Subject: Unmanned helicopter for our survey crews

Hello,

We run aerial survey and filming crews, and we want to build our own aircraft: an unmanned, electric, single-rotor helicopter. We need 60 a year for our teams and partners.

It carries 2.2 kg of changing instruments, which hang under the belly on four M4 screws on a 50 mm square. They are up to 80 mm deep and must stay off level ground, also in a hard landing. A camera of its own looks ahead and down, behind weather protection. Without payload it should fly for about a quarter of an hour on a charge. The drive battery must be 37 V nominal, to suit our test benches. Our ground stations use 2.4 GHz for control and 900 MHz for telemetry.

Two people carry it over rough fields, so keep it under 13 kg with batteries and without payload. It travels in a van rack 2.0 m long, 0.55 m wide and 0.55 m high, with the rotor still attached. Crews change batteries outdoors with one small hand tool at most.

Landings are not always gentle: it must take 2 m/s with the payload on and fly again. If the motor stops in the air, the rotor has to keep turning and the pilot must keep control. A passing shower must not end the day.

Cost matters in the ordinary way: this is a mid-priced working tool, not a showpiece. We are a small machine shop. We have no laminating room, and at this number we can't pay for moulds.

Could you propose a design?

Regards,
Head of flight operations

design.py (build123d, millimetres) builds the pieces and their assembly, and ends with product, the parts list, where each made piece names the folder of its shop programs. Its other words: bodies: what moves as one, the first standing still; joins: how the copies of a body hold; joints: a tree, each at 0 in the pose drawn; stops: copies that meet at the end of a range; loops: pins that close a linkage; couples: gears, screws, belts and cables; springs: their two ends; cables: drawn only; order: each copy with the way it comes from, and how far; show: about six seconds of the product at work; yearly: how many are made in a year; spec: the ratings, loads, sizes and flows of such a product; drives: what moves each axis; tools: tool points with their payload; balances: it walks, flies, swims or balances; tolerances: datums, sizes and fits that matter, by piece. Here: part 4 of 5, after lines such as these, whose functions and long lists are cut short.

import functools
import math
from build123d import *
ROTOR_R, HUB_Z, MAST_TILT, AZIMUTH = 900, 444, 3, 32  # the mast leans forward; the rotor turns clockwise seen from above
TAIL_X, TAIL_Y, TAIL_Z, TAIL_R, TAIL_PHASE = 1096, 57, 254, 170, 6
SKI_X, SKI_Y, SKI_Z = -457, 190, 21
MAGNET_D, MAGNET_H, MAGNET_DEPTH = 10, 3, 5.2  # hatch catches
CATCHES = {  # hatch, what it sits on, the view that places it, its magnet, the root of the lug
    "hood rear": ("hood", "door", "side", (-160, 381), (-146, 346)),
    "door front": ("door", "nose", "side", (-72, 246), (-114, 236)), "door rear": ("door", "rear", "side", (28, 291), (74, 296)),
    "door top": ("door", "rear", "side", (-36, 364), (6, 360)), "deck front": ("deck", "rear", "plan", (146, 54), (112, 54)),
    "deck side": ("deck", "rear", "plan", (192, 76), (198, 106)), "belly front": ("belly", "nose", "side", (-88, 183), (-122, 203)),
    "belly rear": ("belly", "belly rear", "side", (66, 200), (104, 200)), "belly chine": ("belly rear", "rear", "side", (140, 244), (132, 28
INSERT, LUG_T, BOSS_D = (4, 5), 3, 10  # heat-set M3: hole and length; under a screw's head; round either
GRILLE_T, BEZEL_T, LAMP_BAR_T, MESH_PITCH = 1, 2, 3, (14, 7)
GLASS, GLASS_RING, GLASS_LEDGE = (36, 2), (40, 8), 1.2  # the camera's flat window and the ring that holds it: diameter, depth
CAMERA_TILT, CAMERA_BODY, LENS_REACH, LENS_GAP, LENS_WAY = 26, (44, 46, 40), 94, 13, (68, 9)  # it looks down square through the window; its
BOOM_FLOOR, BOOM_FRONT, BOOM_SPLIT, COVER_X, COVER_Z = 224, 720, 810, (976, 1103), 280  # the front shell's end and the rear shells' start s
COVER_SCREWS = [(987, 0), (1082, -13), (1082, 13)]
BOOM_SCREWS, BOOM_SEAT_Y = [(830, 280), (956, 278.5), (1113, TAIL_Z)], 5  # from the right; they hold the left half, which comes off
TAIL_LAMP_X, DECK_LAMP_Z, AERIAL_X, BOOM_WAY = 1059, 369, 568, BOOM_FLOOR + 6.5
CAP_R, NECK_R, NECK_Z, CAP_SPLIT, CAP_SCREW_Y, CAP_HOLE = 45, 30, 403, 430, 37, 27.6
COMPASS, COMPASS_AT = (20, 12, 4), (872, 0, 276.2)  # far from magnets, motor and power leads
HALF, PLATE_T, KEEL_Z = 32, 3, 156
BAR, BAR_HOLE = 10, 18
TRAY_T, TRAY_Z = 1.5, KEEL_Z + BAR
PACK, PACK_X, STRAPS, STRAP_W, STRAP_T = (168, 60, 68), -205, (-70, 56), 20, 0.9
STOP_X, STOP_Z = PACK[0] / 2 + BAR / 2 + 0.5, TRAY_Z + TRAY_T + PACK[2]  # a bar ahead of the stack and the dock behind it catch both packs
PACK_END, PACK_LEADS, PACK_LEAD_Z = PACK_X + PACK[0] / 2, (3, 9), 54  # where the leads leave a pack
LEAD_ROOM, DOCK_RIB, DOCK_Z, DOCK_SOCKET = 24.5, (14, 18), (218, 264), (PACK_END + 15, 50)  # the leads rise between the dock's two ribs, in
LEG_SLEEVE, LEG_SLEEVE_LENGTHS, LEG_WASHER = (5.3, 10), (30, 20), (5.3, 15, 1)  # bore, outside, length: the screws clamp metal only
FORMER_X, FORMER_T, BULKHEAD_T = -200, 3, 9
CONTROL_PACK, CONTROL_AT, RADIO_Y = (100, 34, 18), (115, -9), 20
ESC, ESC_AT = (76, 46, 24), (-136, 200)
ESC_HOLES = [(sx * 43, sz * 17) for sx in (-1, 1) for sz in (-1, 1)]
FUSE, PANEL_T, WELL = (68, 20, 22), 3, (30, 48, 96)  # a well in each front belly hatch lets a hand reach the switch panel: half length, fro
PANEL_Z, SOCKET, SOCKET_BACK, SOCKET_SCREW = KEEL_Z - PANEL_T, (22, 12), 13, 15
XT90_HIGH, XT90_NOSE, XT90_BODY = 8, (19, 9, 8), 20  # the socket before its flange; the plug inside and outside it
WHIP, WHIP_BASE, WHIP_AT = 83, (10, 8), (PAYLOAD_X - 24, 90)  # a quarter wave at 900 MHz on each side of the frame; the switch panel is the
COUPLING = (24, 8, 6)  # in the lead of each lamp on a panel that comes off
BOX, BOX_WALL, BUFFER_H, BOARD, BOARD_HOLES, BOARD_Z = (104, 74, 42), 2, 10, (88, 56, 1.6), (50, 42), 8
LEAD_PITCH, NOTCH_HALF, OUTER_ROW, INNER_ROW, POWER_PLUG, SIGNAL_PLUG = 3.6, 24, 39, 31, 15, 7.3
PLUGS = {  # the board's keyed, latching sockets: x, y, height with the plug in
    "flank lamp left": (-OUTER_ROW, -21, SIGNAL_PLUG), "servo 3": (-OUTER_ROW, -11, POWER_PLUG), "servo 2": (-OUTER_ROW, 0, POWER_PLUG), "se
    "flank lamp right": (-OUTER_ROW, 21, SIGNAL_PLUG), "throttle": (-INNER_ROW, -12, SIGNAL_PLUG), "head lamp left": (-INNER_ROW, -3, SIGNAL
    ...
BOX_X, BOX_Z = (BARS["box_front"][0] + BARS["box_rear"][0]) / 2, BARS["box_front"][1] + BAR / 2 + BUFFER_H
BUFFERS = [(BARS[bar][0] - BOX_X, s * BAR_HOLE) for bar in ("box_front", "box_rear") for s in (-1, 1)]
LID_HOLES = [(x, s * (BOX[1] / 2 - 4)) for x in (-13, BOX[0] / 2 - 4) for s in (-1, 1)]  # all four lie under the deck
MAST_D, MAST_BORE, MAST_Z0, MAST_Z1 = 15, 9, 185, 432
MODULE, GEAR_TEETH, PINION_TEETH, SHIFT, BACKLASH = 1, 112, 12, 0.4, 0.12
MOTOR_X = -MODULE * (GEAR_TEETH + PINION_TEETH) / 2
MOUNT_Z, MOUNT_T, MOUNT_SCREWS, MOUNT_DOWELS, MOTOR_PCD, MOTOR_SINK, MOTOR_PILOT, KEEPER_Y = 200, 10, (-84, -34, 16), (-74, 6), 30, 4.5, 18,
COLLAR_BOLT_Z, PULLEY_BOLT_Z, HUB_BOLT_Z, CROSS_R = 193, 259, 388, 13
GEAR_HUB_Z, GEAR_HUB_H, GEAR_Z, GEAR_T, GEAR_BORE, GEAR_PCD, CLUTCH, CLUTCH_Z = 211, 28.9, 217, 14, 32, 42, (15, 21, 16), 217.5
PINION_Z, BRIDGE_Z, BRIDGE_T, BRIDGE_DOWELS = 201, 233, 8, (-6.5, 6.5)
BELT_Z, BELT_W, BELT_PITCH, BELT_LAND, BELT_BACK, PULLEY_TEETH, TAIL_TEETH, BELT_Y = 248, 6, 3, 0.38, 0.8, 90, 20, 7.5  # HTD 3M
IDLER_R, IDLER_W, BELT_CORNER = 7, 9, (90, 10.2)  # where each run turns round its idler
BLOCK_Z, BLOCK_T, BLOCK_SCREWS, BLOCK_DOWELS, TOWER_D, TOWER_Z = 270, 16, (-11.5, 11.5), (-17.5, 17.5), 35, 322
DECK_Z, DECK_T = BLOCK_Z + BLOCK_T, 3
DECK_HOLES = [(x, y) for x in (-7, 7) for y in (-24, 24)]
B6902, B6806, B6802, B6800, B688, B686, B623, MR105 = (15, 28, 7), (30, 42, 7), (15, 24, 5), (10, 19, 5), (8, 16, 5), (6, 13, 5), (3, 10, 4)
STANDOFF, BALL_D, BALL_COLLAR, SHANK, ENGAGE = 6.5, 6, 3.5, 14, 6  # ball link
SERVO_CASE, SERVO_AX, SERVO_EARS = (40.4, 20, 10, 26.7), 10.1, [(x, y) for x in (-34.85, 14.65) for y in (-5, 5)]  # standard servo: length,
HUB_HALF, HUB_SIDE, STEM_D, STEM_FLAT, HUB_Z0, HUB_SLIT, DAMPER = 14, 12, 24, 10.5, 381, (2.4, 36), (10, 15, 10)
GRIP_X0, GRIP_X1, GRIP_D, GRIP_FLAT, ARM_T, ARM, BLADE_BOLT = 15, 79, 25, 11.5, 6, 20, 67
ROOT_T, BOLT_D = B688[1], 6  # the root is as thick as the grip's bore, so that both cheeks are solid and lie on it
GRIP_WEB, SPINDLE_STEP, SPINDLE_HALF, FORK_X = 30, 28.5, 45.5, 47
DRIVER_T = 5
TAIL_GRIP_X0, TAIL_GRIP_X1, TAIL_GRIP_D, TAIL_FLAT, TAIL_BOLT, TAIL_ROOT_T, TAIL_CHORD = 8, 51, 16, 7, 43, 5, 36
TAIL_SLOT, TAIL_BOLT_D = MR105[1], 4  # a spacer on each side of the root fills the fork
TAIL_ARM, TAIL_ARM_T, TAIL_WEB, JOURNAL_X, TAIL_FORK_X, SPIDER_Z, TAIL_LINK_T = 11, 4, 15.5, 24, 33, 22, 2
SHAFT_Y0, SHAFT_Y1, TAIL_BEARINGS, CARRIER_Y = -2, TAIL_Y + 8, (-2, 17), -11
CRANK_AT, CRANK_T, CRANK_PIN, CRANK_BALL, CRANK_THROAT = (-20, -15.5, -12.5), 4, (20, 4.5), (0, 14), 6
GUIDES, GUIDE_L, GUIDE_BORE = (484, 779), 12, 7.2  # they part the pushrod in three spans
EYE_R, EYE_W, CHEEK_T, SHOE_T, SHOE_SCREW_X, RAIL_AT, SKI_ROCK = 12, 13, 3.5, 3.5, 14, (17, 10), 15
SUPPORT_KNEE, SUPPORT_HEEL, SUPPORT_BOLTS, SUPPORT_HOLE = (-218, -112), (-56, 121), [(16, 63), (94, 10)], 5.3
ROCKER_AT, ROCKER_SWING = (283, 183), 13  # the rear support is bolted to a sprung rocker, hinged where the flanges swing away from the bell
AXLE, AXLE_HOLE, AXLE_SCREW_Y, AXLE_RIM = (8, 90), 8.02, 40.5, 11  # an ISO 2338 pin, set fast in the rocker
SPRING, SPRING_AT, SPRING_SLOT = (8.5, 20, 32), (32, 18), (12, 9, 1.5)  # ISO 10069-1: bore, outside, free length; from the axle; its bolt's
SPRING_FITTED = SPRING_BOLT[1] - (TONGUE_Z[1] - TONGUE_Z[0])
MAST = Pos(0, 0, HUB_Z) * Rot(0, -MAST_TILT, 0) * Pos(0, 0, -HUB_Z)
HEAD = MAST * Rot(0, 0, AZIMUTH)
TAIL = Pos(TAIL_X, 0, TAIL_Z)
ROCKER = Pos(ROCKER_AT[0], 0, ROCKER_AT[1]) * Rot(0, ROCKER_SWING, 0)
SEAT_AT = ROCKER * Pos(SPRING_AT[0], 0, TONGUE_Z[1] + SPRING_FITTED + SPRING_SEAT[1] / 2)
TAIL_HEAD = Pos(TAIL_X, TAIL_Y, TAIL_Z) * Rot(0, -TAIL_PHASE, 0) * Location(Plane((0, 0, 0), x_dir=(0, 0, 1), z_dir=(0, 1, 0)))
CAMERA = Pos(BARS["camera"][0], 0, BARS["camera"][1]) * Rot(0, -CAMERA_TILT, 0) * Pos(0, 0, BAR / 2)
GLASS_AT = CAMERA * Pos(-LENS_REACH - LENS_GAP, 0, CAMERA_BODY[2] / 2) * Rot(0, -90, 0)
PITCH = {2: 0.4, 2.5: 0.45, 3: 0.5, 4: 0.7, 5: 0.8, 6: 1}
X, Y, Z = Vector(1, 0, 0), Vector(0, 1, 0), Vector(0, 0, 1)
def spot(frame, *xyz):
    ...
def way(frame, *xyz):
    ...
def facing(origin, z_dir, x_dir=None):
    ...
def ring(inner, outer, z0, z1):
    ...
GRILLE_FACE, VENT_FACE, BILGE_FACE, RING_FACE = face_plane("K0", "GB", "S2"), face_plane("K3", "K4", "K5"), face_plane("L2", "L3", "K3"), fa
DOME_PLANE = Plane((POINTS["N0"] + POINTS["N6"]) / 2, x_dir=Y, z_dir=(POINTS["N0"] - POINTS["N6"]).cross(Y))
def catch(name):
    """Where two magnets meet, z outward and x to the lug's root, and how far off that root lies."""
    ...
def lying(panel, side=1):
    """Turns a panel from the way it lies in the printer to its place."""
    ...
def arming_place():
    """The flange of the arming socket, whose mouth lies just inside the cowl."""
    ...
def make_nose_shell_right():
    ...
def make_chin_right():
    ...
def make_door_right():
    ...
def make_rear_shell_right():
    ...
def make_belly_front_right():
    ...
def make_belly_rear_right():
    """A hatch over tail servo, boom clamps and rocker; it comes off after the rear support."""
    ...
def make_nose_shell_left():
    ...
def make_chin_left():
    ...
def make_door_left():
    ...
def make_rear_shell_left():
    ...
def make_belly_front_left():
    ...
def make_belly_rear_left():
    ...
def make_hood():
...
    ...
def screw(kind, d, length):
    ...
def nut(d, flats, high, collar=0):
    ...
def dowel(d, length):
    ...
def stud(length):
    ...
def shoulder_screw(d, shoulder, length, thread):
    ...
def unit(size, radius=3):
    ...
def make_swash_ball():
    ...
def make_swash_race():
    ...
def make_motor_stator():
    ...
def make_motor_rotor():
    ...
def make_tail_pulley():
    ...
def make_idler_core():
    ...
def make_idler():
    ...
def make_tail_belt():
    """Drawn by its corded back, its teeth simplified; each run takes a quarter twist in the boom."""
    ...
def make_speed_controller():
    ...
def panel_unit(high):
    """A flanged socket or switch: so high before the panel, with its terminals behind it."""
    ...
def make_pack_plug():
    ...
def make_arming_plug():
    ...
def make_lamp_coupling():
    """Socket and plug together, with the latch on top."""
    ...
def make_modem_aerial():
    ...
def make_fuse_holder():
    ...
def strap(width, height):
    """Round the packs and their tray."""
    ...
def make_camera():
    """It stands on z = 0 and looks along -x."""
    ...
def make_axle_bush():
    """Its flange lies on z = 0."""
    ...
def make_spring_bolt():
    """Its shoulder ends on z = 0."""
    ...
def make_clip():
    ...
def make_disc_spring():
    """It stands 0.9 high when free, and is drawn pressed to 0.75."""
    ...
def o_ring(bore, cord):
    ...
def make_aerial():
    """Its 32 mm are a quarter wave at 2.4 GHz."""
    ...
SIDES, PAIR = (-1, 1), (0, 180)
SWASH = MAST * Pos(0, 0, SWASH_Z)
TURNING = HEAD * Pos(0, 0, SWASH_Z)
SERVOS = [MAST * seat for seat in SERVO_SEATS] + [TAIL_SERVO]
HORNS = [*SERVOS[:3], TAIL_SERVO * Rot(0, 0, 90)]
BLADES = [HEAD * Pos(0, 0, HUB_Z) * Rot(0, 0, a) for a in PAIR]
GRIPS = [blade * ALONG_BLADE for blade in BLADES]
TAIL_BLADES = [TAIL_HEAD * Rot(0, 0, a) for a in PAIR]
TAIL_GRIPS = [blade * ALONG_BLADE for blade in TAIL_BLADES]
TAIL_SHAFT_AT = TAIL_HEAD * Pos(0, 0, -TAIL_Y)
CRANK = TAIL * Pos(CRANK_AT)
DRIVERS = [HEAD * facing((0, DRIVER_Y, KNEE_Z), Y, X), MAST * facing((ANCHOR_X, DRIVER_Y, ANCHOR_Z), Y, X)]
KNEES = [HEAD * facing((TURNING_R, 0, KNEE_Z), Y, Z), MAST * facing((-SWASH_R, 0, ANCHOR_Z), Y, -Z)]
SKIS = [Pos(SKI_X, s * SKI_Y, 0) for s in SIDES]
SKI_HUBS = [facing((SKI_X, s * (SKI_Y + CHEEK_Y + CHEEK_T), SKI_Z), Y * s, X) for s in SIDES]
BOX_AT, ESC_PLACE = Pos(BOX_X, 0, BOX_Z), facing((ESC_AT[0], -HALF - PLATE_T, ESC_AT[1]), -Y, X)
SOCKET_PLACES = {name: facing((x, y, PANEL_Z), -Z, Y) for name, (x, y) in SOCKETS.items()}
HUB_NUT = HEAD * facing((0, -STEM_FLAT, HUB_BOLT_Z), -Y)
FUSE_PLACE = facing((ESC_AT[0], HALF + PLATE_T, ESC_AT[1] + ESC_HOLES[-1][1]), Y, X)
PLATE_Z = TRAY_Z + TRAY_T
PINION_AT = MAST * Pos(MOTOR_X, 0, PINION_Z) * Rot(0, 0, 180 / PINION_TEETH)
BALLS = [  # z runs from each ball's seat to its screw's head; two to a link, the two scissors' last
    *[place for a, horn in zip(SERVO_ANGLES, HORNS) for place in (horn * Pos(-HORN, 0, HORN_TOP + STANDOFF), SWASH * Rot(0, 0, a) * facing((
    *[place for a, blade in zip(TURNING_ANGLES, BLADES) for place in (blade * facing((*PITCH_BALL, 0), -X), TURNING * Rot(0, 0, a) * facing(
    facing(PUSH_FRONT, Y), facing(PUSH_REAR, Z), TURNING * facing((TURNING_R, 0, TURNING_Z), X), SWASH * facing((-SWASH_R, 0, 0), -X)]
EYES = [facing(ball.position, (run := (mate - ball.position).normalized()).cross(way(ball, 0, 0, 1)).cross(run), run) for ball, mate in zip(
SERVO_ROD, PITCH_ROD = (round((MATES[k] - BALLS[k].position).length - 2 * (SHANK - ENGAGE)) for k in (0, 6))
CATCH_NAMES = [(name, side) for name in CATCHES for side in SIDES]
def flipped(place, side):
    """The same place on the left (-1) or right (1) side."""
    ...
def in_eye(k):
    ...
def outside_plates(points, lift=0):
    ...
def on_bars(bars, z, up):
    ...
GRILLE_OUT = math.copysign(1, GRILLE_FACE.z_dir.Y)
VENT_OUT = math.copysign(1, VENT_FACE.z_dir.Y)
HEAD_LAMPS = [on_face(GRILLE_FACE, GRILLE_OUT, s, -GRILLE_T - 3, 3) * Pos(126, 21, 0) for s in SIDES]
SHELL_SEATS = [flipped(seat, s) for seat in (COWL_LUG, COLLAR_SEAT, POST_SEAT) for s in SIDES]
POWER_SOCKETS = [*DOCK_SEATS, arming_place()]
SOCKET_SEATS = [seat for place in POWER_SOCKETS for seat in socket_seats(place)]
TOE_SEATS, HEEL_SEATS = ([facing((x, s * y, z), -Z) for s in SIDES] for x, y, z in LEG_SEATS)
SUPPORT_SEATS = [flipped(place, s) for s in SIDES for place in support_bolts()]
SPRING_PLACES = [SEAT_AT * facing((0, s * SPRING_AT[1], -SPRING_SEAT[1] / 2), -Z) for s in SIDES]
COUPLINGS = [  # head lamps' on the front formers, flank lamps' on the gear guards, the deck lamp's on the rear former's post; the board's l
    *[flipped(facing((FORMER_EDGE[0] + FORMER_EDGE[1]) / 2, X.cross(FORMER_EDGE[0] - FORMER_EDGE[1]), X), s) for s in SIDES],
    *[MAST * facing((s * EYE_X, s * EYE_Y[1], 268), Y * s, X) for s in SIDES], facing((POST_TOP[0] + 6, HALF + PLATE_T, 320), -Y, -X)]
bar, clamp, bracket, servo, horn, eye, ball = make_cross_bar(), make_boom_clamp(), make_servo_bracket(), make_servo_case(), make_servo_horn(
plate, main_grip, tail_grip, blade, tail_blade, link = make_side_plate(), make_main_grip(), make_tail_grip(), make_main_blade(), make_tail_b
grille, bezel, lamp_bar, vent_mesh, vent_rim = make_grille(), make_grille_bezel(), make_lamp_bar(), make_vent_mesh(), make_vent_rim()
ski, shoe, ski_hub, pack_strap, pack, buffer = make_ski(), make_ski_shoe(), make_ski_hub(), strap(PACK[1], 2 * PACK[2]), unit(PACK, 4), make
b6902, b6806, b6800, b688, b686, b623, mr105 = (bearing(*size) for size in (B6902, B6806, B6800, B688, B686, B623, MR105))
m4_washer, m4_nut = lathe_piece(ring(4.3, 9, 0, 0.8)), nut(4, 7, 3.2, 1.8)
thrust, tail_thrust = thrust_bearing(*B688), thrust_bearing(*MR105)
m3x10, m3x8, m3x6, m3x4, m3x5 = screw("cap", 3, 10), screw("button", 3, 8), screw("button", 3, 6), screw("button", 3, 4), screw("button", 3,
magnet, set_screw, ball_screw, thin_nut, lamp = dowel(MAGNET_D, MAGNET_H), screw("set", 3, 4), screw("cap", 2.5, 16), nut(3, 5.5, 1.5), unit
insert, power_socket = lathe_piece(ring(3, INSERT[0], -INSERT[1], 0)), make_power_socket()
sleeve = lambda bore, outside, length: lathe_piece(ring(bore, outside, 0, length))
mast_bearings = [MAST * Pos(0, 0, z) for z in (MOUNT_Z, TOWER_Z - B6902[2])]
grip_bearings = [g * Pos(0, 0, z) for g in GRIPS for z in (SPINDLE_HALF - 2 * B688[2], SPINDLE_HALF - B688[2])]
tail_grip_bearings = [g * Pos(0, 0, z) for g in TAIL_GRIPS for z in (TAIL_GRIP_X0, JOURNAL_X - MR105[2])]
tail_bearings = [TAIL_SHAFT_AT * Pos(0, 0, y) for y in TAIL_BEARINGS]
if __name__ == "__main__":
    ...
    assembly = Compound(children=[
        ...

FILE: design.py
        *[place * m3x6 for place in outside_plates(GUARD_FEET, FORMER_T)],  # Guard screw

        MAST * Pos(0, 0, MOUNT_Z) * make_motor_mount(),  # Motor mount-1
        MAST * Pos(0, 0, BLOCK_Z) * make_mast_block(),  # Mast block-1
        MAST * Pos(MOTOR_X, 0, BRIDGE_Z) * make_pinion_bridge(),  # Pinion bridge-1
        *[place * b6902[0] for place in mast_bearings],  # Mast bearing inner
        *[place * b6902[1] for place in mast_bearings],  # Mast bearing outer
        *[MAST * facing((0, s * KEEPER_Y, MOUNT_Z), -Z) * lathe_piece(ring(3.2, 9, 0, 0.8)) for s in SIDES],  # Keeper washer
        *[MAST * facing((0, s * KEEPER_Y, MOUNT_Z - 0.8), -Z) * m3x8 for s in SIDES],  # Keeper screw
        MAST * Pos(MOTOR_X, 0, BRIDGE_Z) * b686[0],  # Pinion bearing inner-1
        MAST * Pos(MOTOR_X, 0, BRIDGE_Z) * b686[1],  # Pinion bearing outer-1
        MAST * Pos(MOTOR_X, 0, MOUNT_Z) * make_motor_stator(),  # Motor stator-1
        PINION_AT * Pos(0, 0, MOUNT_Z - PINION_Z) * make_motor_rotor(),  # Motor rotor-1
        *[MAST * Pos(x, y, MOUNT_Z + MOUNT_T - MOTOR_SINK) * screw("cap", 4, 10) for x, y in MOTOR_HOLES],  # Motor screw
        PINION_AT * make_pinion(),  # Pinion-1
        PINION_AT * facing((6.5, 0, PINION_SET_Z), X) * screw("set", 4, 4),  # Pinion screw-1
        HEAD * Pos(0, 0, MAST_Z0) * make_mast(),  # Mast-1
        HEAD * Pos(0, 0, COLLAR_BOLT_Z) * make_mast_collar(),  # Mast collar-1
        *[MAST * Pos(0, 0, z) * make_gear_spacer() for z in (MOUNT_Z + B6902[2], GEAR_HUB_Z + GEAR_HUB_H)],  # Gear spacer
        *[MAST * Pos(0, 0, GEAR_HUB_Z + z) * lathe_piece(ring(*B6802[:2], 0, B6802[2])) for z in (0, GEAR_HUB_H - B6802[2])],  # Gear bearing
        MAST * Pos(0, 0, CLUTCH_Z) * lathe_piece(ring(*CLUTCH[:2], 0, CLUTCH[2])),  # Freewheel-1
        MAST * Pos(0, 0, GEAR_HUB_Z) * make_gear_hub(),  # Gear hub-1
        MAST * Pos(0, 0, GEAR_Z) * make_main_gear(),  # Main gear-1
        *[MAST * Pos(x, y, GEAR_Z + GEAR_T) * screw("button", 3, 20) for x, y in GEAR_HOLES],  # Gear screw
        HEAD * Pos(0, 0, BELT_Z) * make_front_pulley(),  # Front pulley-1
        *[HEAD * facing((0, CROSS_R - 0.35, z), Y) * screw("flat", 4, 25) for z in (COLLAR_BOLT_Z, PULLEY_BOLT_Z)],  # Cross bolt
        IDLER_BLOCK_PLACE * make_idler_block(),  # Idler block-1
        *[place * make_idler_core() for place in IDLERS],  # Idler core
        *[place * make_idler() for place in IDLERS],  # Idler
        *[place * Pos(0, 0, IDLER_W / 2) * screw("cap", 3, 16) for place in IDLERS],  # Idler screw
        Location() * make_tail_belt(),  # Tail belt-1

        MAST * Pos(0, 0, DECK_Z) * make_servo_deck(),  # Servo deck-1
        *[place * m3x10 for place in [*[MAST * Pos(x, y, DECK_Z + DECK_T) for x, y in DECK_HOLES], *[MAST * facing((x, y, DECK_Z), -Z) for x, y in BRACKET_FEET + POST_FEET]]],  # Deck screw
        *[place * bracket for place in SERVOS[:3]],  # Servo bracket
        MAST * facing((0, STEM_FLAT, DECK_Z + DECK_T), -Y, X) * make_scissor_post(),  # Scissor post-1
        *[place * servo for place in SERVOS],  # Servo
        *[place * horn for place in HORNS],  # Servo horn
        *[place * Pos(x, y, 2.5) * m3x8 for place in SERVOS[:3] for x, y in SERVO_EARS],  # Servo screw
        *[TAIL_SERVO * facing((x, y, 0), -Z) * m3x6 for x, y in SERVO_EARS],  # Tail servo screw
        SWASH * make_swash_ball(),  # Swash ball-1
        SWASH * make_swash_race(),  # Swash race-1
        TURNING * make_turning_ring(),  # Turning ring-1
        SWASH * Pos(0, 0, -B6806[2] / 2) * b6806[0],  # Swash bearing inner-1
        SWASH * Pos(0, 0, -B6806[2] / 2) * b6806[1],  # Swash bearing outer-1
        SWASH * make_fixed_ring(),  # Fixed ring-1
        *[place * ball for place in BALLS],  # Link ball
        *[place * eye for place in EYES],  # Link eye
        *[place * Pos(0, 0, BALL_COLLAR) * ball_screw for place in BALLS[:11] + BALLS[12:]],  # Ball screw
        BALLS[11] * Pos(0, 0, BALL_COLLAR) * screw("cap", 2.5, 14),  # Crank ball screw-1
        *[in_eye(k) * stud(SERVO_ROD) for k in (0, 2, 4)],  # Servo rod
        *[in_eye(k) * stud(PITCH_ROD) for k in (6, 8)],  # Pitch link rod
        *[in_eye(k) * stud(12) for k in (10, 11, 12, 13)],  # Link stud
        *[place * make_scissor_arm() for place in DRIVERS],  # Scissor arm
        *[place * Pos(0, 0, -0.5) * make_scissor_bush() for place in DRIVERS],  # Scissor bush
        DRIVERS[0] * Pos(0, 0, DRIVER_T + 1.2) * screw("cap", 4, 35),  # Hub bolt-1
        HUB_NUT * m4_washer,  # Hub washer-1
        HUB_NUT * Pos(0, 0, 0.8) * m4_nut,  # Hub nut-1
        DRIVERS[1] * Pos(0, 0, DRIVER_T + 1.2) * screw("button", 4, 14),  # Post screw-1
        *[place * make_scissor_pin() for place in KNEES],  # Scissor pin
        *[place * Pos(0, 0, CLIP_Z + 0.05) * make_clip() for place in KNEES],  # Scissor clip

        BLADES[0] * make_rotor_hub(),  # Rotor hub-1
        *[g * Pos(0, 0, HUB_HALF - DAMPER[2]) * make_head_damper() for g in GRIPS],  # Head damper
        GRIPS[0] * make_spindle(),  # Spindle-1
        *[g * lathe_piece(ring(DAMPER[0], 12.8, HUB_HALF, GRIP_X0)) for g in GRIPS],  # Grip shim
        *[g * main_grip for g in GRIPS],  # Main grip
        *[g * Pos(0, 0, GRIP_X0) * b6800[0] for g in GRIPS],  # Root bearing inner
        *[g * Pos(0, 0, GRIP_X0) * b6800[1] for g in GRIPS],  # Root bearing outer
        *[place * b688[0] for place in grip_bearings],  # Grip bearing inner
        *[place * b688[1] for place in grip_bearings],  # Grip bearing outer
        *[g * Pos(0, 0, GRIP_WEB) * thrust[0] for g in GRIPS],  # Thrust race
        *[g * Pos(0, 0, GRIP_WEB) * thrust[1] for g in GRIPS],  # Thrust washer
        *[g * Pos(0, 0, SPINDLE_HALF) * lathe_piece(ring(5.3, 10, 0, 1)) for g in GRIPS],  # Spindle washer
        *[g * Pos(0, 0, SPINDLE_HALF + 1) * screw("cap", 5, 12) for g in GRIPS],  # Spindle screw
        *[place * blade for place in BLADES],  # Main blade
        *[place * Pos(BLADE_BOLT, 0, GRIP_FLAT) * screw("button", BOLT_D, 33) for place in BLADES],  # Blade bolt
        *[place * facing((BLADE_BOLT, 0, -GRIP_FLAT), -Z) * lathe_piece(ring(6.4, 12, 0, 1.6)) for place in BLADES],  # Blade washer
        *[place * facing((BLADE_BOLT, 0, -GRIP_FLAT - 1.6), -Z) * nut(BOLT_D, 10, 5.2, 1.8) for place in BLADES],  # Blade nut
        HEAD * Pos(0, 0, HUB_Z + HUB_SIDE + CAP_RING / 2) * o_ring(16, 2),  # Cap ring-1
        HEAD * make_cap(),  # Cap-1
        HEAD * make_cap_skirt(),  # Cap skirt-1
        *[HEAD * facing((0, s * CAP_SCREW_Y, CAP_SPLIT - 4), -Z) * screw("pan", 2.9, 13) for s in SIDES],  # Cap screw

        TAIL * make_tail_case(),  # Tail case-1
        *[place * b686[0] for place in tail_bearings],  # Tail bearing inner
        *[place * b686[1] for place in tail_bearings],  # Tail bearing outer
        TAIL_SHAFT_AT * Rot(0, 0, 180) * make_tail_shaft(),  # Tail shaft-1
        TAIL_SHAFT_AT * Rot(0, 0, 180) * make_tail_pulley(),  # Tail pulley-1
        *[TAIL_SHAFT_AT * facing((0, -SHAFT_FLAT - 4, y), -Y) * set_screw for y in (PULLEY_SET_Y, TAIL_Y)],  # Set screw
        TAIL_HEAD * facing((0, 0, 0), -X, Z) * make_tail_hub(),  # Tail hub-1
        *[g * tail_grip for g in TAIL_GRIPS],  # Tail grip
        *[place * mr105[0] for place in tail_grip_bearings],  # Tail grip bearing inner
        *[place * mr105[1] for place in tail_grip_bearings],  # Tail grip bearing outer
        *[g * Pos(0, 0, TAIL_WEB) * tail_thrust[0] for g in TAIL_GRIPS],  # Tail thrust race
        *[g * Pos(0, 0, TAIL_WEB) * tail_thrust[1] for g in TAIL_GRIPS],  # Tail thrust washer
        *[g * Pos(0, 0, JOURNAL_X) * lathe_piece(ring(3.2, 6, 0, 0.5)) for g in TAIL_GRIPS],  # Journal washer
        *[g * Pos(0, 0, JOURNAL_X + 0.5) * screw("cap", 3, 8) for g in TAIL_GRIPS],  # Journal screw
        *[place * tail_blade for place in TAIL_BLADES],  # Tail blade
        *[place * facing((TAIL_BOLT, 0, 0), Z * s) * lathe_piece(ring(TAIL_BOLT_D + 0.05, 10, TAIL_ROOT_T / 2, TAIL_SLOT / 2)) for place in TAIL_BLADES for s in SIDES],  # Tail blade spacer

        *[place * Pos(TAIL_BOLT, 0, TAIL_FLAT) * screw("button", TAIL_BOLT_D, 21) for place in TAIL_BLADES],  # Tail blade bolt
        *[place * facing((TAIL_BOLT, 0, -TAIL_FLAT), -Z) * m4_washer for place in TAIL_BLADES],  # Tail blade washer
        *[place * facing((TAIL_BOLT, 0, -TAIL_FLAT - 0.8), -Z) * m4_nut for place in TAIL_BLADES],  # Tail blade nut
        *[place * facing((TAIL_GRIP_X0 - 0.1, TAIL_ARM, 0), -X, Z) * link for place in TAIL_BLADES],  # Tail link
        *[place * facing((TAIL_GRIP_X0, TAIL_ARM, z), -X) * shoulder_screw(2, 3, TAIL_LINK_T + 0.2, 3.5) for place in TAIL_BLADES for z in (0, SPIDER_Z)],  # Link pivot
        TAIL_HEAD * Pos(0, 0, SPIDER_Z) * make_spider(),  # Spider-1
        TAIL_SHAFT_AT * make_pitch_rod(),  # Pitch rod-1
        *[TAIL_SHAFT_AT * Pos(0, 0, y) * thin_nut for y in (CARRIER_Y + B623[2] / 2, CARRIER_Y - B623[2] / 2 - 1.5, TAIL_Y + SPIDER_Z + SPIDER_T / 2)],  # Rod nut
        TAIL_SHAFT_AT * Pos(0, 0, CARRIER_Y - B623[2] / 2) * b623[0],  # Rod bearing inner-1
        TAIL_SHAFT_AT * Pos(0, 0, CARRIER_Y - B623[2] / 2) * b623[1],  # Rod bearing outer-1
        TAIL * facing((0, CARRIER_Y, 0), -Y, X) * make_carrier(),  # Carrier-1
        CRANK * Pos(0, 0, CRANK_PLAY) * make_crank(),  # Crank-1
        *[CRANK * Pos(*CRANK_PIN, CRANK_PLAY + z) * dowel(2, 6) for z in (0, CRANK_H - 6)],  # Crank pin
        CRANK * shoulder_screw(3, 4, CRANK_H + 2 * CRANK_PLAY, 5),  # Crank pivot-1
        EYES[10] * facing((SHANK, 0, 0), X) * make_pushrod(),  # Pushrod-1
        facing((GUIDES[0], 0, TAIL_Z), X, Y) * make_rod_guide_front(),  # Rod guide front-1
        facing((GUIDES[1], 0, TAIL_Z), X, Y) * make_rod_guide_rear(),  # Rod guide rear-1

        *[Pos(PACK_X, 0, PLATE_Z + k * PACK[2]) * pack for k in (0, 1)],  # Flight pack
        *[Pos(PACK_X + x, 0, 0) * pack_strap for x in STRAPS],  # Pack strap
        ESC_PLACE * make_speed_controller(),  # Speed controller-1
        Location() * make_pack_dock(),  # Pack dock-1
        *[place * m3x8 for place in on_bars(("stop_rear",), STOP_Z + BAR / 2 + LUG_T, 1)],  # Dock screw
        *[place * power_socket for place in POWER_SOCKETS],  # Power socket
        *[place * insert for place in SOCKET_SEATS],  # Socket insert
        *[place * Pos(0, 0, 2) * m3x6 for place in SOCKET_SEATS],  # Socket screw
        *[place * make_pack_plug() for place in DOCK_SEATS],  # Pack plug
        arming_place() * make_arming_plug(),  # Arming plug-1
        SOCKET_PLACES["switch"] * panel_unit(14),  # Control switch-1
        SOCKET_PLACES["payload"] * panel_unit(8),  # Payload socket-1
        FUSE_PLACE * make_fuse_holder(),  # Fuse-1
        *[place * m3x5 for place in [*[ESC_PLACE * Pos(x, y, 2) for x, y in ESC_HOLES], *[FUSE_PLACE * Pos(x, 0, 2) for x, _ in ESC_HOLES[::2]],
                                     *[place * Pos(s * SOCKET_SCREW, 0, 2) for place in SOCKET_PLACES.values() for s in SIDES]]],  # Unit screw
        Pos(*CONTROL_AT, PLATE_Z) * unit(CONTROL_PACK),  # Control pack-1
        Pos(*CONTROL_AT) * strap(*CONTROL_PACK[1:]),  # Control strap-1
        Pos(92, RADIO_Y, PLATE_Z) * unit((50, 22, 14)),  # Modem-1
        Pos(144, RADIO_Y, PLATE_Z) * unit((40, 22, 12)),  # Receiver-1
        *[Pos(WHIP_AT[0], s * WHIP_AT[1], KEEL_Z) * make_modem_aerial() for s in SIDES],  # Modem aerial
        *[place * make_lamp_coupling() for place in COUPLINGS],  # Lamp coupling
        *[BOX_AT * Pos(x, y, -BUFFER_H) * buffer for x, y in BUFFERS],  # Buffer
        BOX_AT * make_avionics_box(),  # Avionics box-1
        BOX_AT * Pos(0, 0, BOARD_Z) * make_flight_board(),  # Flight board-1
        BOX_AT * Pos(0, 0, BOX[2]) * make_avionics_lid(),  # Avionics lid-1
        *[BOX_AT * Pos(x, y, z) * m3x6 for holes, z in ((BUFFERS, BOX_WALL), (BOARD_SCREWS, BOARD_Z + BOARD[2]), (LID_HOLES, BOX[2] + TRAY_T)) for x, y in holes],  # Box screw
        BOX_AT * Pos(-20, 0, BOX[2] + TRAY_T) * unit((58, 54, 23)),  # Attitude sensor-1
        BOX_AT * Pos(31, 0, BOX[2] + TRAY_T) * unit((38, 38, 12), 12),  # Satellite receiver-1
        Pos(COMPASS_AT) * unit(COMPASS, 1),  # Compass-1
        CAMERA * make_camera(),  # Camera-1
        *[CAMERA * facing((0, s * BAR_HOLE, -BAR), -Z) * screw("cap", 3, 14) for s in SIDES],  # Camera screw

        lying("nose", -1) * make_nose_shell_left(),  # Nose shell left-1
        lying("nose") * make_nose_shell_right(),  # Nose shell right-1
        Location() * make_chin_left(),  # Chin left-1
        Location() * make_chin_right(),  # Chin right-1
        lying("door", -1) * make_door_left(),  # Door left-1
        lying("door") * make_door_right(),  # Door right-1
        lying("rear", -1) * make_rear_shell_left(),  # Rear shell left-1
        lying("rear") * make_rear_shell_right(),  # Rear shell right-1
        lying("belly front", -1) * make_belly_front_left(),  # Belly front left-1
        lying("belly front") * make_belly_front_right(),  # Belly front right-1
        lying("belly rear", -1) * make_belly_rear_left(),  # Belly rear left-1
        lying("belly rear") * make_belly_rear_right(),  # Belly rear right-1
        *[place * m3x8 for place in on_bars(("nose", "tray", "belly", "deck"), KEEL_Z - 3, -1)],  # Belly screw
        Location() * make_rain_collar(),  # Rain collar-1
        *[MAST * Pos(x, y, DECK_Z + DECK_T + LUG_T) * m3x6 for x, y in COLLAR_TAPS],  # Collar screw
        *[place * insert for place in SHELL_SEATS],  # Shell insert
        *[place * Pos(0, 0, BULKHEAD_T) * screw("cap", 3, 14) for place in SHELL_SEATS[:2]],  # Cowl screw
        *[place * Pos(0, 0, LUG_T) * m3x8 for place in SHELL_SEATS[2:]],  # Shell screw
        lying("hood") * make_hood(),  # Hood-1
        *[place * insert for place in HOOD_SEATS],  # Hood insert
        *[place * Pos(0, 0, 1.5) * m3x6 for place in HOOD_SEATS],  # Hood screw
        Location() * make_deck(),  # Deck-1
        *[flipped(catch(name)[0], s) * Pos(0, 0, z) * magnet for name, s in CATCH_NAMES for z in (0, -MAGNET_H)],  # Magnet
        Location(DOME_PLANE) * make_dome(),  # Dome-1
        GLASS_AT * lathe_piece(ring(0, GLASS[0], -GLASS[1], 0)),  # Dome window-1
        *[on_face(GRILLE_FACE, GRILLE_OUT, s, -GRILLE_T, GRILLE_T) * grille for s in SIDES],  # Grille
        *[on_face(GRILLE_FACE, GRILLE_OUT, s, 0, BEZEL_T) * bezel for s in SIDES],  # Grille bezel
        *[on_face(GRILLE_FACE, GRILLE_OUT, s, 0, LAMP_BAR_T) * lamp_bar for s in SIDES],  # Lamp bar
        *[place * unit((200, 12, 3)) for place in HEAD_LAMPS],  # Head lamp
        *[on_face(VENT_FACE, VENT_OUT, s, -GRILLE_T, GRILLE_T) * vent_mesh for s in SIDES],  # Vent mesh
        *[on_face(VENT_FACE, VENT_OUT, s, 0, GRILLE_T) * vent_rim for s in SIDES],  # Vent rim
        Location() * make_flank_lens_left(),  # Flank lens left-1
        Location() * make_flank_lens_right(),  # Flank lens right-1
        Location() * make_deck_lens(),  # Deck lens-1
        Pos(TAIL_LAMP_X, 0, BOOM_FLOOR) * make_tail_lens(),  # Tail lens-1
        *[place * lamp for place in [*[flipped(flank_lamp(), s) for s in SIDES],
                                     facing((334.5, 0, DECK_LAMP_Z), -Z, Y), Pos(TAIL_LAMP_X, 0, BOOM_FLOOR - 9)]],  # Red lamp
        Location() * make_boom_front(),  # Boom front-1
        Location() * make_boom_middle(),  # Boom middle-1
        Location() * make_boom_rear_left(),  # Boom rear left-1
        Location() * make_boom_rear_right(),  # Boom rear right-1
        *[facing((x, BOOM_SEAT_Y, z), Y) * screw("pan", 2.9, 16) for x, z in BOOM_SCREWS],  # Boom screw
        Location() * make_fin(),  # Fin-1
        *[Pos(x, y, cover_seat(x, y)) * screw("pan", 2.2, 9.5) for x, y in COVER_SCREWS],  # Cover screw
        Pos(AERIAL_X, 0, BOOM_FLOOR) * make_aerial(),  # Aerial-1

        lying("leg", -1) * make_leg_left(),  # Leg left-1
        lying("leg") * make_leg_right(),  # Leg right-1
        *[place * Rot(180, 0, 0) * sleeve(*LEG_SLEEVE, LEG_SLEEVE_LENGTHS[0]) for place in TOE_SEATS],  # Toe sleeve
        *[place * Rot(180, 0, 0) * sleeve(*LEG_SLEEVE, LEG_SLEEVE_LENGTHS[1]) for place in HEEL_SEATS],  # Leg sleeve
        *[place * sleeve(*LEG_WASHER) for pair in zip(TOE_SEATS, HEEL_SEATS) for place in pair],  # Leg washer
        *[place * Pos(0, 0, LEG_WASHER[2]) * screw("button", 5, 40) for place in TOE_SEATS],  # Toe screw
        *[place * Pos(0, 0, LEG_WASHER[2]) * screw("button", 5, 30) for place in HEEL_SEATS],  # Leg screw
        *[place * ski for place in SKIS],  # Ski
        *[place * Rot(0, 0, a) * shoe for place, a in zip(SKIS, PAIR)],  # Ski shoe
        *[place * facing((-30, -s * RAIL_AT[0], RAIL_AT[1]), X) * dowel(6, 80) for place, s in zip(SKIS, SIDES)],  # Ski rail
        *[place * facing((s * SHOE_SCREW_X, 0, 0), -Z) * screw("flat", 3, 6) for place in SKIS for s in SIDES],  # Ski screw
        *[place * ski_hub for place in SKI_HUBS],  # Ski hub
        *[place * Pos(tap[0]) * screw("cap", 2, 3) for place in SKI_HUBS for tap in TRIM_TAPS],  # Trim screw
        *[place * facing((0, s * (EYE_W / 2 - 0.1), SKI_Z), Y * s) * make_disc_spring() for place in SKIS for s in SIDES],  # Disc spring
        *[place * Pos(0, 0, -2 * (CHEEK_Y + CHEEK_T) - 0.8) * m4_washer for place in SKI_HUBS],  # Pivot washer
        *[place * facing((0, 0, -2 * (CHEEK_Y + CHEEK_T) - 0.8), -Z) * screw("button", 4, 10) for place in SKI_HUBS],  # Pivot screw
        *[place * make_axle_bush() for place in outside_plates([ROCKER_AT])],  # Axle bush
        ROCKER * make_rocker(),  # Rocker-1
        ROCKER * facing((0, -AXLE[1] / 2, 0), Y) * dowel(*AXLE),  # Rocker axle-1
        *[ROCKER * Pos(tap[0]) * set_screw for tap in AXLE_TAPS],  # Axle screw
        SEAT_AT * make_spring_seat(),  # Spring seat-1
        *[place * screw("cap", 4, 10) for place in outside_plates(SEAT_HOLES)],  # Seat screw
        *[place * sleeve(*SPRING[:2], SPRING_FITTED) for place in SPRING_PLACES],  # Landing spring
        *[place * make_spring_bolt() for place in SPRING_PLACES],  # Spring bolt
        Location() * make_rear_support(),  # Rear support-1
        *[place * screw("button", 5, 14) for place in SUPPORT_SEATS],  # Support bolt
    ])

# ================================================================ product
def xyz(vector):
    return [round(v, 4) for v in vector]


def copies(piece, *numbers):
    return [f"{piece}-{n}" for n in numbers]


def run_of(piece, first, last):
    return copies(piece, *range(first, last + 1))


def made(material, finish, *names, **words):
    return {name: {"folder": name.lower().replace(" ", "_"), "material": material, "finish": finish, **words} for name in names}


def standard(size, *names):
    return {name: {"bought": size} for name in names}


def sold(name, material, finish, grams, threads=(), **words):
    """threads: male or not, diameter, from, to."""
    listed = [{"male": male, "d": d, "pitch": PITCH[d], "from": xyz(a), "to": xyz(b)} for male, d, a, b in threads]
    return {"bought": name, "material": material, "finish": finish, "grams": grams, **({"threads": listed} if listed else {}), **words}


def shanked(name, d, shank, length, grams):
    """A bolt whose plain shank passes through all that it clamps."""
    return sold(f"{name} M{d} x {length}, grade 12.9, plain shank {shank:g}", "steel", "blackened steel", grams, [(True, d, (0, 0, -shank), (0, 0, -length))])


def rings(piece, *numbers):
    return copies(f"{piece} inner", *numbers) + copies(f"{piece} outer", *numbers)


def joint(name, kind, on, place, reach=None, **words):
    """The joint that moves the body of its own name, on a place's z axis."""
    return {"name": name, "type": kind, "on": on, "moves": name, "at": xyz(place.position), "axis": xyz(way(place, 0, 0, 1)), **({"range": reach} if reach else {}), **words}


def loop(a, b, place, **words):
    return {"between": [a, b], "at": xyz(place.position), "axis": xyz(way(place, 0, 0, 1)), **words}


def put(names, direction=None, travel=30, **words):
    names = [names] if isinstance(names, str) else names
    return {"put": names, **({"from": xyz(direction), "travel": travel} if direction is not None else {}), **words}


def group(name, *steps):
    return {"group": name, "steps": list(steps)}


def axis_of(place):
    return way(place, 0, 0, 1)


def ball_screw_of(k):
    return "Crank ball screw-1" if k == 11 else f"Ball screw-{k + 1 - (k > 11)}"


def ball_of(k):
    return [f"Link ball-{k + 1}", ball_screw_of(k)]


def link_end(k, travel=10):
    return put([f"Link ball-{k + 1}", f"Link eye-{k + 1}"], -way(EYES[k], 1, 0, 0), travel)


def link_group(name, rod, k):
    return group(name, put(rod), link_end(k), link_end(k + 1))


def fix_ball(k):
    return put(ball_screw_of(k), axis_of(BALLS[k]), 17)


SHELL, BELLY, RED, METAL, BLACK = "#3b302c paint", "#5c5d59 paint", "#b3261e paint", "aluminium", "black anodised"
UP, HEAD_X, HEAD_Y = way(MAST, 0, 0, 1), way(HEAD, 1, 0, 0), way(HEAD, 0, 1, 0)
N_FRAME, N_DOWELS, N_BOLTS = len(FRAME_SCREWS), len(FRAME_DOWELS), len(SUPPORT_BOLTS)
DOWELLED = ("Motor mount-1", "Pinion bridge-1", "Mast block-1")
SIDE_NAMES, SCISSORS = ("left", "right"), ("driver", "anchor")
MAIN_RATIO, TAIL_RATIO = GEAR_TEETH / PINION_TEETH, PULLEY_TEETH / TAIL_TEETH
PANELS = {"hood": "Hood-1", "deck": "Deck-1", "nose": "Nose shell {}-1", "door": "Door {}-1", "rear": "Rear shell {}-1", "belly": "Belly front {}-1", "belly rear": "Belly rear {}-1"}
MAGNETS = [(f"Magnet-{2 * k + 1 + low}", PANELS[CATCHES[name][low]].format(SIDE_NAMES[side > 0]), axis_of(flipped(catch(name)[0], side)) * (1 if low else -1))
           for k, (name, side) in enumerate(CATCH_NAMES) for low in (0, 1)]
SERVO_NAME, LINK_NAME = "digital helicopter servo 65 g with aluminium horn, 7.4 V, 3.2 N m, 4 A", "swivel ball link M2.5, 6 mm ball with standoff"
CLIMB, FORWARD, LANDING = (dict(zip(("servo 1", "servo 2", "servo 3", "tail servo"), angles)) for angles in ((16, 16, 16, 12), (24, 4, 4, 6), (-16, -16, -16, -10)))
MOTOR_NAME = "brushless outrunner motor 4535, 450 KV, 37 V, 4 kW, 110 A, shaft 6, spigot 18"


def with_magnets(panel, *steps):
    return group(panel[:-2], put(panel), *[put(magnet, direction, 4) for magnet, seat, direction in MAGNETS if seat == panel], *steps)


def servo_steps(k):
    return [link_group(f"servo link {k + 1}", f"Servo rod-{k + 1}", 2 * k),
            group(f"servo {k + 1}", put(f"Servo bracket-{k + 1}"), put([f"Servo-{k + 1}", f"Servo horn-{k + 1}"], axis_of(SERVOS[k]), 35),
                  put(run_of("Servo screw", 4 * k + 1, 4 * k + 4), axis_of(SERVOS[k]), 10), put(f"@servo link {k + 1}", axis_of(SERVOS[k]), 10), fix_ball(2 * k)),
            put(f"@servo {k + 1}", UP, 10), put(copies("Deck screw", 5 + 2 * k, 6 + 2 * k), -UP, 12)]


def scissor_steps(k, bolt, outward, travel):
    n, across, to_ball = k + 1, axis_of(KNEES[k]), way(KNEES[k], -1, 0, 0)
    return [group(SCISSORS[k], put(f"Scissor pin-{n}"), put(f"Link stud-{k + 3}", to_ball, 8), link_end(12 + k), put(f"Scissor arm-{n}", across, 10), put(f"Scissor clip-{n}", to_ball, 8)),
            put(f"@{SCISSORS[k]}", outward, travel), put(f"Scissor bush-{n}", across, 10), put(bolt, across, 37), fix_ball(12 + k)]


def grip_steps(k, grip, inner, thrust, outer, outward, journal):
    """A grip with its bearings, slid on its journal."""
    return [group(f"{grip} {k + 1}", put(f"{grip}-{k + 1}"), put(inner, -outward, 8), put([f"{thrust} race-{k + 1}", f"{thrust} washer-{k + 1}"], outward, 55), *[put(pair, outward, 50) for pair in outer]),
            put(f"@{grip} {k + 1}", outward, journal)]


def frame_screws(points):
    """Those of the first side plate."""
    return put([f"Frame screw-{FRAME_SCREWS.index(p) + 1}" for p in points], -Y, 12)


def inserts(name, seats, *numbers):
    return [put(f"{name}-{n}", axis_of(seats[n - 1]), 6) for n in numbers]


def socket_steps(k):
    place = POWER_SOCKETS[k]
    return [*inserts("Socket insert", SOCKET_SEATS, 2 * k + 1, 2 * k + 2), put(f"Power socket-{k + 1}", axis_of(place), 15), put(copies("Socket screw", 2 * k + 1, 2 * k + 2), axis_of(place), 8)]


def coupling(n):
    return put(f"Lamp coupling-{n}", axis_of(COUPLINGS[n - 1]), 5)


def former_steps(k):
    """Gear guard and both formers of one side; the right ones carry the arming socket and the deck lamp's coupling."""
    side, s, n = SIDE_NAMES[k], SIDES[k], k + 1
    return [put(f"Gear guard-{n}", Y * s, 30), put(copies("Guard screw", 2 * k + 1, 2 * k + 2), Y * s, 8), coupling(n + 2),
            group(f"rear former {side}", put(f"Rear former {side}-1"), *inserts("Shell insert", SHELL_SEATS, n + 4), *[coupling(5)] * k),
            put(f"@rear former {side}", Y * s, 30), put(copies("Former screw", 2 * k + 5, 2 * k + 6), Y * s, 8),
            group(f"front former {side}", put(f"Front former {side}-1"), coupling(n), *socket_steps(2) * k),
            put(f"@front former {side}", Y * s, 30), put(copies("Former screw", 2 * k + 1, 2 * k + 2), Y * s, 8)]


def nose_group(k):
    side, s, n = SIDE_NAMES[k], SIDES[k], k + 1
    cheek = Vector(GRILLE_FACE.z_dir.X, s * GRILLE_FACE.z_dir.Y, GRILLE_FACE.z_dir.Z) * GRILLE_OUT
    return with_magnets(f"Nose shell {side}-1", *inserts("Shell insert", SHELL_SEATS, n),
                        put(f"Grille bezel-{n}", cheek, 5), put(f"Grille-{n}", -cheek, 5), put(f"Lamp bar-{n}", cheek, 5), put(f"Head lamp-{n}", -cheek, 5))


def rear_steps(k):
    side, s = SIDE_NAMES[k], SIDES[k]
    return [with_magnets(f"Rear shell {side}-1"), put(f"@Rear shell {side}", Y * s, 240), put(f"Shell screw-{k + 1}", Y * s, 20), put(f"Shell screw-{k + 3}", Z, 20)]


def belly_steps(k):
    """The two belly hatches of one side."""
    side, s, n = SIDE_NAMES[k], SIDES[k], k + 1
    vent = Vector(VENT_FACE.z_dir.X, s * VENT_FACE.z_dir.Y, VENT_FACE.z_dir.Z) * VENT_OUT
    return [with_magnets(f"Belly rear {side}-1", put(f"Vent rim-{n}", vent, 5), put(f"Vent mesh-{n}", -vent, 5)), put(f"@Belly rear {side}", Y * s, 240), put(f"Belly screw-{k + 7}", -Z, 45),
            group(f"flank lamp {side}", put(f"Flank lens {side}-1"), put(f"Red lamp-{n}", Y * -s, 8)), with_magnets(f"Belly front {side}-1", put(f"@flank lamp {side}", Y * s, 20)),
            put(f"@Belly front {side}", path=[[0, 10 * s, -10], [0, 0, -130]]), put(copies("Belly screw", k + 3, k + 5), -Z, 45)]


def gear_steps(k):
    side, s, n = SIDE_NAMES[k], SIDES[k], k + 1
    return [group(f"ski {side}", put(f"Ski shoe-{n}"), put(f"Ski rail-{n}", X, 55), put(f"Ski-{n}", -Z, 10), put(run_of("Ski screw", 2 * k + 1, 2 * k + 2), -Z, 8)),
            group(f"leg {side}", put(f"Leg {side}-1"), *[put(f"Disc spring-{2 * k + j + 1}", Y * t, 10) for j, t in enumerate(SIDES)], put(f"@ski {side}", -Z, 40), put(f"Ski hub-{n}", Y * s, 25),
                  put(run_of("Trim screw", 5 * k + 1, 5 * n), Y * s, 6), put(f"Pivot washer-{n}", Y * -s, 10), put(f"Pivot screw-{n}", Y * -s, 12)),
            put(f"@leg {side}", -Z, 30), put([f"Toe sleeve-{n}", f"Leg sleeve-{n}"], -Z, 55), put(copies("Leg washer", 2 * k + 1, 2 * k + 2), -Z, 25),
            put([f"Toe screw-{n}", f"Leg screw-{n}"], -Z, 55)]


def cable(d, colour, *corners):
    """A lead on the frame, from terminal to terminal, bent at each corner."""
    points = [Vector(p) for p in corners]
    through = [(points[0], points[1] - points[0])]
    for a, b, c in zip(points, points[1:], points[2:]):
        u, v = (b - a).normalized(), (c - b).normalized()
        back = min(4.5 * d * math.tan(math.radians(u.get_angle(v)) / 2) + 1, (b - through[-1][0]).length - 0.5, (c - b).length * (0.95 if c is points[-1] else 0.5))
        through += [(b - u * back, u), (b + v * back, v)]
    through.append((points[-1], points[-1] - points[-2]))
    return {"d": d, "finish": f"{colour} rubber", "through": [["frame", xyz(p), xyz(v.normalized())] for p, v in through]}


def lead(plug, end, k, *corners, d=2.4):
    """A lead from its plug on the flight board, through place k of the notch at the box's front (-1) or rear (1) end, as far as its first corner's x."""
    (u, v, high), y = PLUGS[plug], LEAD_PITCH * (k - 4)
    return cable(d, "black", (BOX_X + u, v, BOX_Z + BOARD_Z + BOARD[2] + high), (BOX_X + u, v, LEAD_Z), (BOX_X + end * (BOX[0] / 2 - 2), y, LEAD_Z),
                 *[(p, y, LEAD_Z) if isinstance(p, int | float) else p for p in corners])


def terminal(socket, across, along=0):
    """The last two corners of a lead that comes down to a unit on the switch panel."""
    return into(SOCKET_PLACES[socket], across, along, -SOCKET_BACK, -Z, 28)


def pole(k, across, run=18):
    """The last two corners of a lead that ends behind a power socket."""
    return into(POWER_SOCKETS[k], across, 0, -SOCKET_BACK, -Z, run)


def pack_lead(k, j):
    """From a flight pack, up the dock's shaft and over into its plug; the lower pack's leads lean to the left."""
    x, y, z, plus = PACK_END + 18, PACK_LEADS[j], PLATE_Z + k * PACK[2] + PACK_LEAD_Z, j == 0
    top, plug = into(DOCK_SEATS[k], 6 if plus else -6, 0, XT90_HIGH + XT90_BODY, Z, 40 + 8 * plus)
    rise = [(x - 7 * plus, y - sum(PACK_LEADS), h) for h in (z + 50, top.Z)] if k == 0 else [(x, y, top.Z)]
    return cable(5, "red" if plus else "black", (PACK_END, y, z), (x, y, z), *rise, top, plug)


def coupled(n, end):
    """The last two corners of a lead that comes to a lamp coupling: the board's (1) or the lamp's (-1)."""
    return into(COUPLINGS[n - 1], end * COUPLING[0] / 2, 0, COUPLING[2] / 2, X * end, 12)

def into(place, x, y, z, direction, run=20):
    """The last two corners of a lead that ends at a point of a unit."""
    return [spot(place, *(Vector(x, y, z) + direction * run)), spot(place, x, y, z)]


def servo_end(k):
    return into(SERVOS[k], SERVO_AX, 0, -21, X)


def head_lamp_end(side):
    inward = -math.copysign(1, axis_of(HEAD_LAMPS[side > 0]).Y * side)
    return into(HEAD_LAMPS[side > 0], 0, 0, 1.5 + 1.5 * inward, Z * inward, 25)


LEAD_Z, ESC_TOP, ESC_FOOT, ESC_Y = BOX_Z + BOX[2] - 5, ESC_AT[1] + ESC[1] / 2, ESC_AT[1] - ESC[1] / 2, -HALF - PLATE_T - 9
FUSE_Y, FUSE_TOP, CROSSING_Z = HALF + PLATE_T + FUSE[2] / 2, FUSE_PLACE.position.Z + FUSE[1] / 2, KEEL_Z - 10
LID_TOP, UNDER_CLAMP = BOX_Z + BOX[2] + TRAY_T, TAIL_Z - CLAMP_R - 2.5
# Drive rail, 37 V, 44 A in the hover and 80 A at the peak, in 10 AWG: two 5S flight packs, each on its own XT90 plug, lifted out under the hood and charged off the aircraft.
#   The dock's sockets put them in series through the 100 A fuse; then the arming plug in the plus lead, the 120 A speed controller, three 12 AWG phases to the motor.
#   The controller governs the rotor from the motor's commutation: no encoder, no brake.
#   The arming plug is the stop: it is put in last and pulled first, by its ring, on the right cheek.
# Control rail, 7.4 V, 3 A and 19 A at the peak, in 16 AWG, from two sources: the control pack (30 A) and the speed controller's 8 V output (10 A, 25 A at the peak).
#   Each has its own channel of the control switch, with an ideal diode, and its own lead to an XT30 on the flight board; either alone carries servos and logic.
#   Switched off, the board is dead, the throttle line is pulled low and the motor stops. The switch also has the control pack's charge socket.
#   The board passes the rail to the four servos (4 A each, on 6.5 A plugs), through a 1.5 A resetting fuse to the two head lamps and the four red lamps, and through a second to the payload's socket.
#   Each lamp on a panel that comes off has a coupling behind a door or under the deck.
# Logic rail, 5 V 2 A from the board's converter: receiver, modem, attitude sensor, compass, satellite receiver and camera, each by one lead with its signals.
#   The throttle lead also brings back the flight packs' voltage, which is divided by 16 for an analogue input; the pilot's throttle cut stops the motor, a lost link or a low pack starts a landing.
#   Coaxial leads join the receiver to the wire aerial under the boom, and the modem to its two whips.
CABLES = [
    *[pack_lead(k, j) for k in (0, 1) for j in (0, 1)],
    cable(5, "black", pole(0, -6)[1], (DOCK_SOCKET[0], ESC_Y, ESC_TOP)),
    cable(5, "red", *pole(0, 6, 12)[::-1], (-134, -68, 212), (-136, -68, CROSSING_Z), (-136, FUSE_Y, CROSSING_Z), (-136, FUSE_Y, FUSE_TOP - FUSE[1])),
    cable(5, "black", pole(1, -6)[1], (DOCK_SOCKET[0], DOCK_SOCKET[1] - 6, FUSE_TOP)),
    cable(5, "red", *pole(1, 6, 20)[::-1], (-130, 110, 222), (-160, 130, 204), *pole(2, 6, 26)),
    cable(5, "red", *pole(2, -6, 24)[::-1], (-180, 90, 196), (-150, 66, 190), (-150, 66, CROSSING_Z), (-150, -68, CROSSING_Z), (-150, -68, 252), (-126, ESC_Y, 252), (-126, ESC_Y, ESC_TOP)),
    *[cable(4, colour, (-110 + 4.5 * k, ESC_Y, ESC_FOOT), (-110 + 4.5 * k, ESC_Y, 141 + 4 * k), (-94, 6 - 6 * k, 141 + 4 * k), (-94, 6 - 6 * k, 189.5), (-77, 6 - 6 * k, 189.5))
      for k, colour in enumerate(("blue", "yellow", "red"))],
    lead("flank lamp left", -1, 0, 106, (100, -50, 316), (88, -72, 290), (50, -91, 270), *coupled(3, 1)),
    lead("servo 3", -1, 1, 102, (86, -50, 322), (40, -84, 312), *servo_end(2)),
    lead("throttle", -1, 2, 98, (78, -46, 334), (66, -58, 268), (-20, -68, 264), (-100, -80, 246), (-160, -78, 244), (-160, ESC_Y, 244), (-160, ESC_Y, ESC_TOP)),
    lead("head lamp left", -1, 3, 94, (72, -46, 338), (60, -64, 274), (-20, -74, 270), (-100, -86, 256), *coupled(1, 1)),
    lead("camera", -1, 4, 94, (72, 46, 338), (62, 60, 274), (20, 62, 268), (-100, 78, 250), (-170, 56, 256), (-310, 40, 262), *into(CAMERA, CAMERA_BODY[0] / 2, 10, CAMERA_BODY[2] / 2, X)),
    lead("head lamp right", -1, 5, 100, (80, 50, 334), (68, 66, 268), (20, 72, 264), (-100, 86, 256), *coupled(2, 1)),
    lead("servo 2", -1, 6, 106, (90, 56, 324), (66, 72, 276), (-20, 80, 272), (-84, 70, 272), *servo_end(1)),
    lead("servo 1", -1, 7, 110, (108, 46, 312), *servo_end(0)),
    lead("flank lamp right", -1, 8, 109, (114, 52, 324), (99, 80, 281), *coupled(4, 1)),
    *[cable(2.4, "black", *coupled(k + 1, -1)[::-1], (-290, s * 90, 215), *head_lamp_end(s)) for k, s in enumerate(SIDES)],
    *[cable(2.4, "black", *coupled(k + 3, -1)[::-1], (-30, s * 130, 250), (20, s * 150, 240), *into(flipped(flank_lamp(), s), 0, 0, 3, Z, 25)) for k, s in enumerate(SIDES)],
    lead("supply", -1, -1, 109, (109, -50, 312), (108, -62, 250), (80, -68, 204), *terminal("switch", 6, 3), d=3.4),
    lead("second supply", -1, -2, 103, (116, -66, 314), (114, -72, 248), (86, -80, 204), *terminal("switch", -6, 3), d=3.4),
    cable(3.4, "black", (CONTROL_AT[0] - CONTROL_PACK[0] / 2, CONTROL_AT[1], 177), (36, CONTROL_AT[1], 177), (30, -34, 184), *terminal("switch", 6, -3)),
    cable(3.4, "black", (-170, ESC_Y, ESC_TOP), (-170, ESC_Y, 240), (-170, -80, 236), (-120, -82, 216), (-50, -78, 196), *terminal("switch", -6, -3)),
    lead("payload", -1, 9, 113, (112, 58, 312), (112, 66, 256), (80, 72, 200), *terminal("payload", 0)),
    lead("tail servo", 1, 0, 238, (238, -50, 314), (224, -58, 280), *servo_end(3)),
    lead("tail lamp", 1, 1, 258, (270, -26, 300), (270, -26, 224), (292, -8, UNDER_CLAMP), (330, -1.2, UNDER_CLAMP), (360, -1.2, BOOM_WAY), (TAIL_LAMP_X, -1.2, BOOM_WAY), (TAIL_LAMP_X, -1.2, BOOM_FLOOR - 6), d=1.6),
    lead("attitude sensor", 1, 2, 244, (244, -24, LID_TOP + 18), (185, -24, LID_TOP + 18)),
    lead("satellite receiver", 1, 3, 252, (252, -4, LID_TOP + 24), (214, -4, LID_TOP + 28), (214, -4, LID_TOP + 12)),
    lead("deck lamp", 1, 4, 256, *coupled(5, 1), d=1.6),
    cable(1.6, "black", *coupled(5, -1)[::-1], (334.5, 0, 340), (334.5, 0, DECK_LAMP_Z - 3)),
    lead("compass", 1, 5, 262, (270, 26, 296), (270, 26, 225), (292, 12, UNDER_CLAMP), (320, 6, UNDER_CLAMP), (340, 0, BOOM_WAY + 1), (362, 0, BOOM_WAY + 1.9), (824, 0, BOOM_WAY + 1.9), (834, -14, 235), (840, -24, 248), (842, -23, 263),
         (846, -13, 275), *into(Pos(COMPASS_AT), -COMPASS[0] / 2, -3, COMPASS[2] / 2, -X, 10), d=1.6),
    lead("receiver", 1, 7, 246, (246, 48, 300), (200, 44, 262), (160, 44, 232), (144, 40, 206), (144, RADIO_Y, 204), (144, RADIO_Y, PLATE_Z + 12)),
    lead("modem", 1, 8, 238, (238, 46, 306), (180, 44, 268), (120, 44, 232), (104, 40, 208), (104, RADIO_Y, 206), (104, RADIO_Y, PLATE_Z + 14)),
    *[cable(2, "grey", (x, RADIO_Y, PLATE_Z + 14), (x, RADIO_Y, 195), (x, s * 60, 195), *into(Pos(WHIP_AT[0], s * WHIP_AT[1], KEEL_Z), WHIP_BASE[0] / 2, 0, 5, X, 60)) for s, x in zip(SIDES, (92, 84))],
    cable(2, "grey", (156, RADIO_Y, PLATE_Z + 12), (156, RADIO_Y, 204), (240, 4, 204), (284, 3, UNDER_CLAMP), (330, 1.1, UNDER_CLAMP), (360, 1.1, BOOM_WAY), (AERIAL_X - 40, 1.1, BOOM_WAY), (AERIAL_X - 16, 0.5, BOOM_FLOOR + 3), (AERIAL_X - 2.5, 0, BOOM_FLOOR + 3)),
]
product = {
    "name": "Ziyan unmanned helicopter",
    "yearly": 60,
    "pieces": {
        **made("PA12", SHELL, *[f"{name} {side}" for name in ("Nose shell", "Chin", "Door", "Rear shell", "Boom rear", "Leg") for side in SIDE_NAMES], "Boom front", "Boom middle", "Fin", "Deck", "Rain collar"),
        **made("PA12", BELLY, *[f"{name} {side}" for name in ("Belly front", "Belly rear") for side in SIDE_NAMES]),
        **made("PA12", "#23211f paint", "Hood", "Cap", "Cap skirt"),
        **made("PA12", "black plastic", *[f"{name} former {side}" for name in ("Front", "Rear") for side in SIDE_NAMES], "Gear guard", "Pack dock", "Rod guide front", "Rod guide rear"),
        **made("resin", "#55595c clear", "Dome"),  # lightly smoked and polished
        **made("resin", "#d0202a plastic", "Flank lens left", "Flank lens right", "Deck lens", "Tail lens"),
        **made("acrylic", "white plastic", "Lamp bar"),
        **made("aluminium 5052-H32", BLACK, "Grille", "Vent mesh", "Battery tray", "Equipment tray", "Avionics lid"),
        **made("aluminium 5052-H32", RED, "Grille bezel", "Vent rim"),
        **made("aluminium 5052-H32", SHELL, "Ski"),
        **made("aluminium 6061-T6", BELLY, "Rear support"),
        **made("aluminium 6061-T6", BLACK, "Side plate", "Servo deck", "Switch panel", "Payload plate"),
        **made("aluminium 6061-T6", "#b3261e anodised", "Ski hub"),
        **made("aluminium 6061-T6", METAL, "Cross bar", "Boom clamp", "Motor mount", "Mast block", "Pinion bridge", "Servo bracket", "Avionics box", "Idler block", "Gear spacer",
               "Front pulley", "Scissor post", "Tail case", "Ski shoe", "Spring seat"),
        **made("aluminium 7075-T6", METAL, "Leg beam", "Rocker", "Mast collar", "Gear hub", "Fixed ring", "Turning ring", "Rotor hub", "Main grip", "Tail grip", "Spider", "Pushrod", "Crank"),
        **made("acetal (POM)", "white plastic", "Main gear"),
        **made("acetal (POM)", "black plastic", "Scissor arm", "Head damper"),
        **made("phosphor bronze", "bronze", "Carrier", "Tail link"),
        **made("hardened shaft steel", "steel", "Mast"),
        **made("alloy steel 42CrMo4", "blackened steel", "Spindle", "Tail hub", "Pinion"),
        **made("stainless steel 303", "stainless steel", "Tail shaft", "Pitch rod", "Scissor pin", "Scissor bush"),
        **made("FR4", "green", "Flight board"),
        **standard("ISO4762 M3x10", "Frame screw", "Deck screw"), **standard("ISO4762 M3x14", "Beam screw", "Camera screw", "Cowl screw"), **standard("ISO4762 M3x16", "Idler screw"),
        **standard("ISO4762 M3x8", "Journal screw"), **standard("ISO4762 M2.5x16", "Ball screw"), **standard("ISO4762 M2.5x14", "Crank ball screw"),
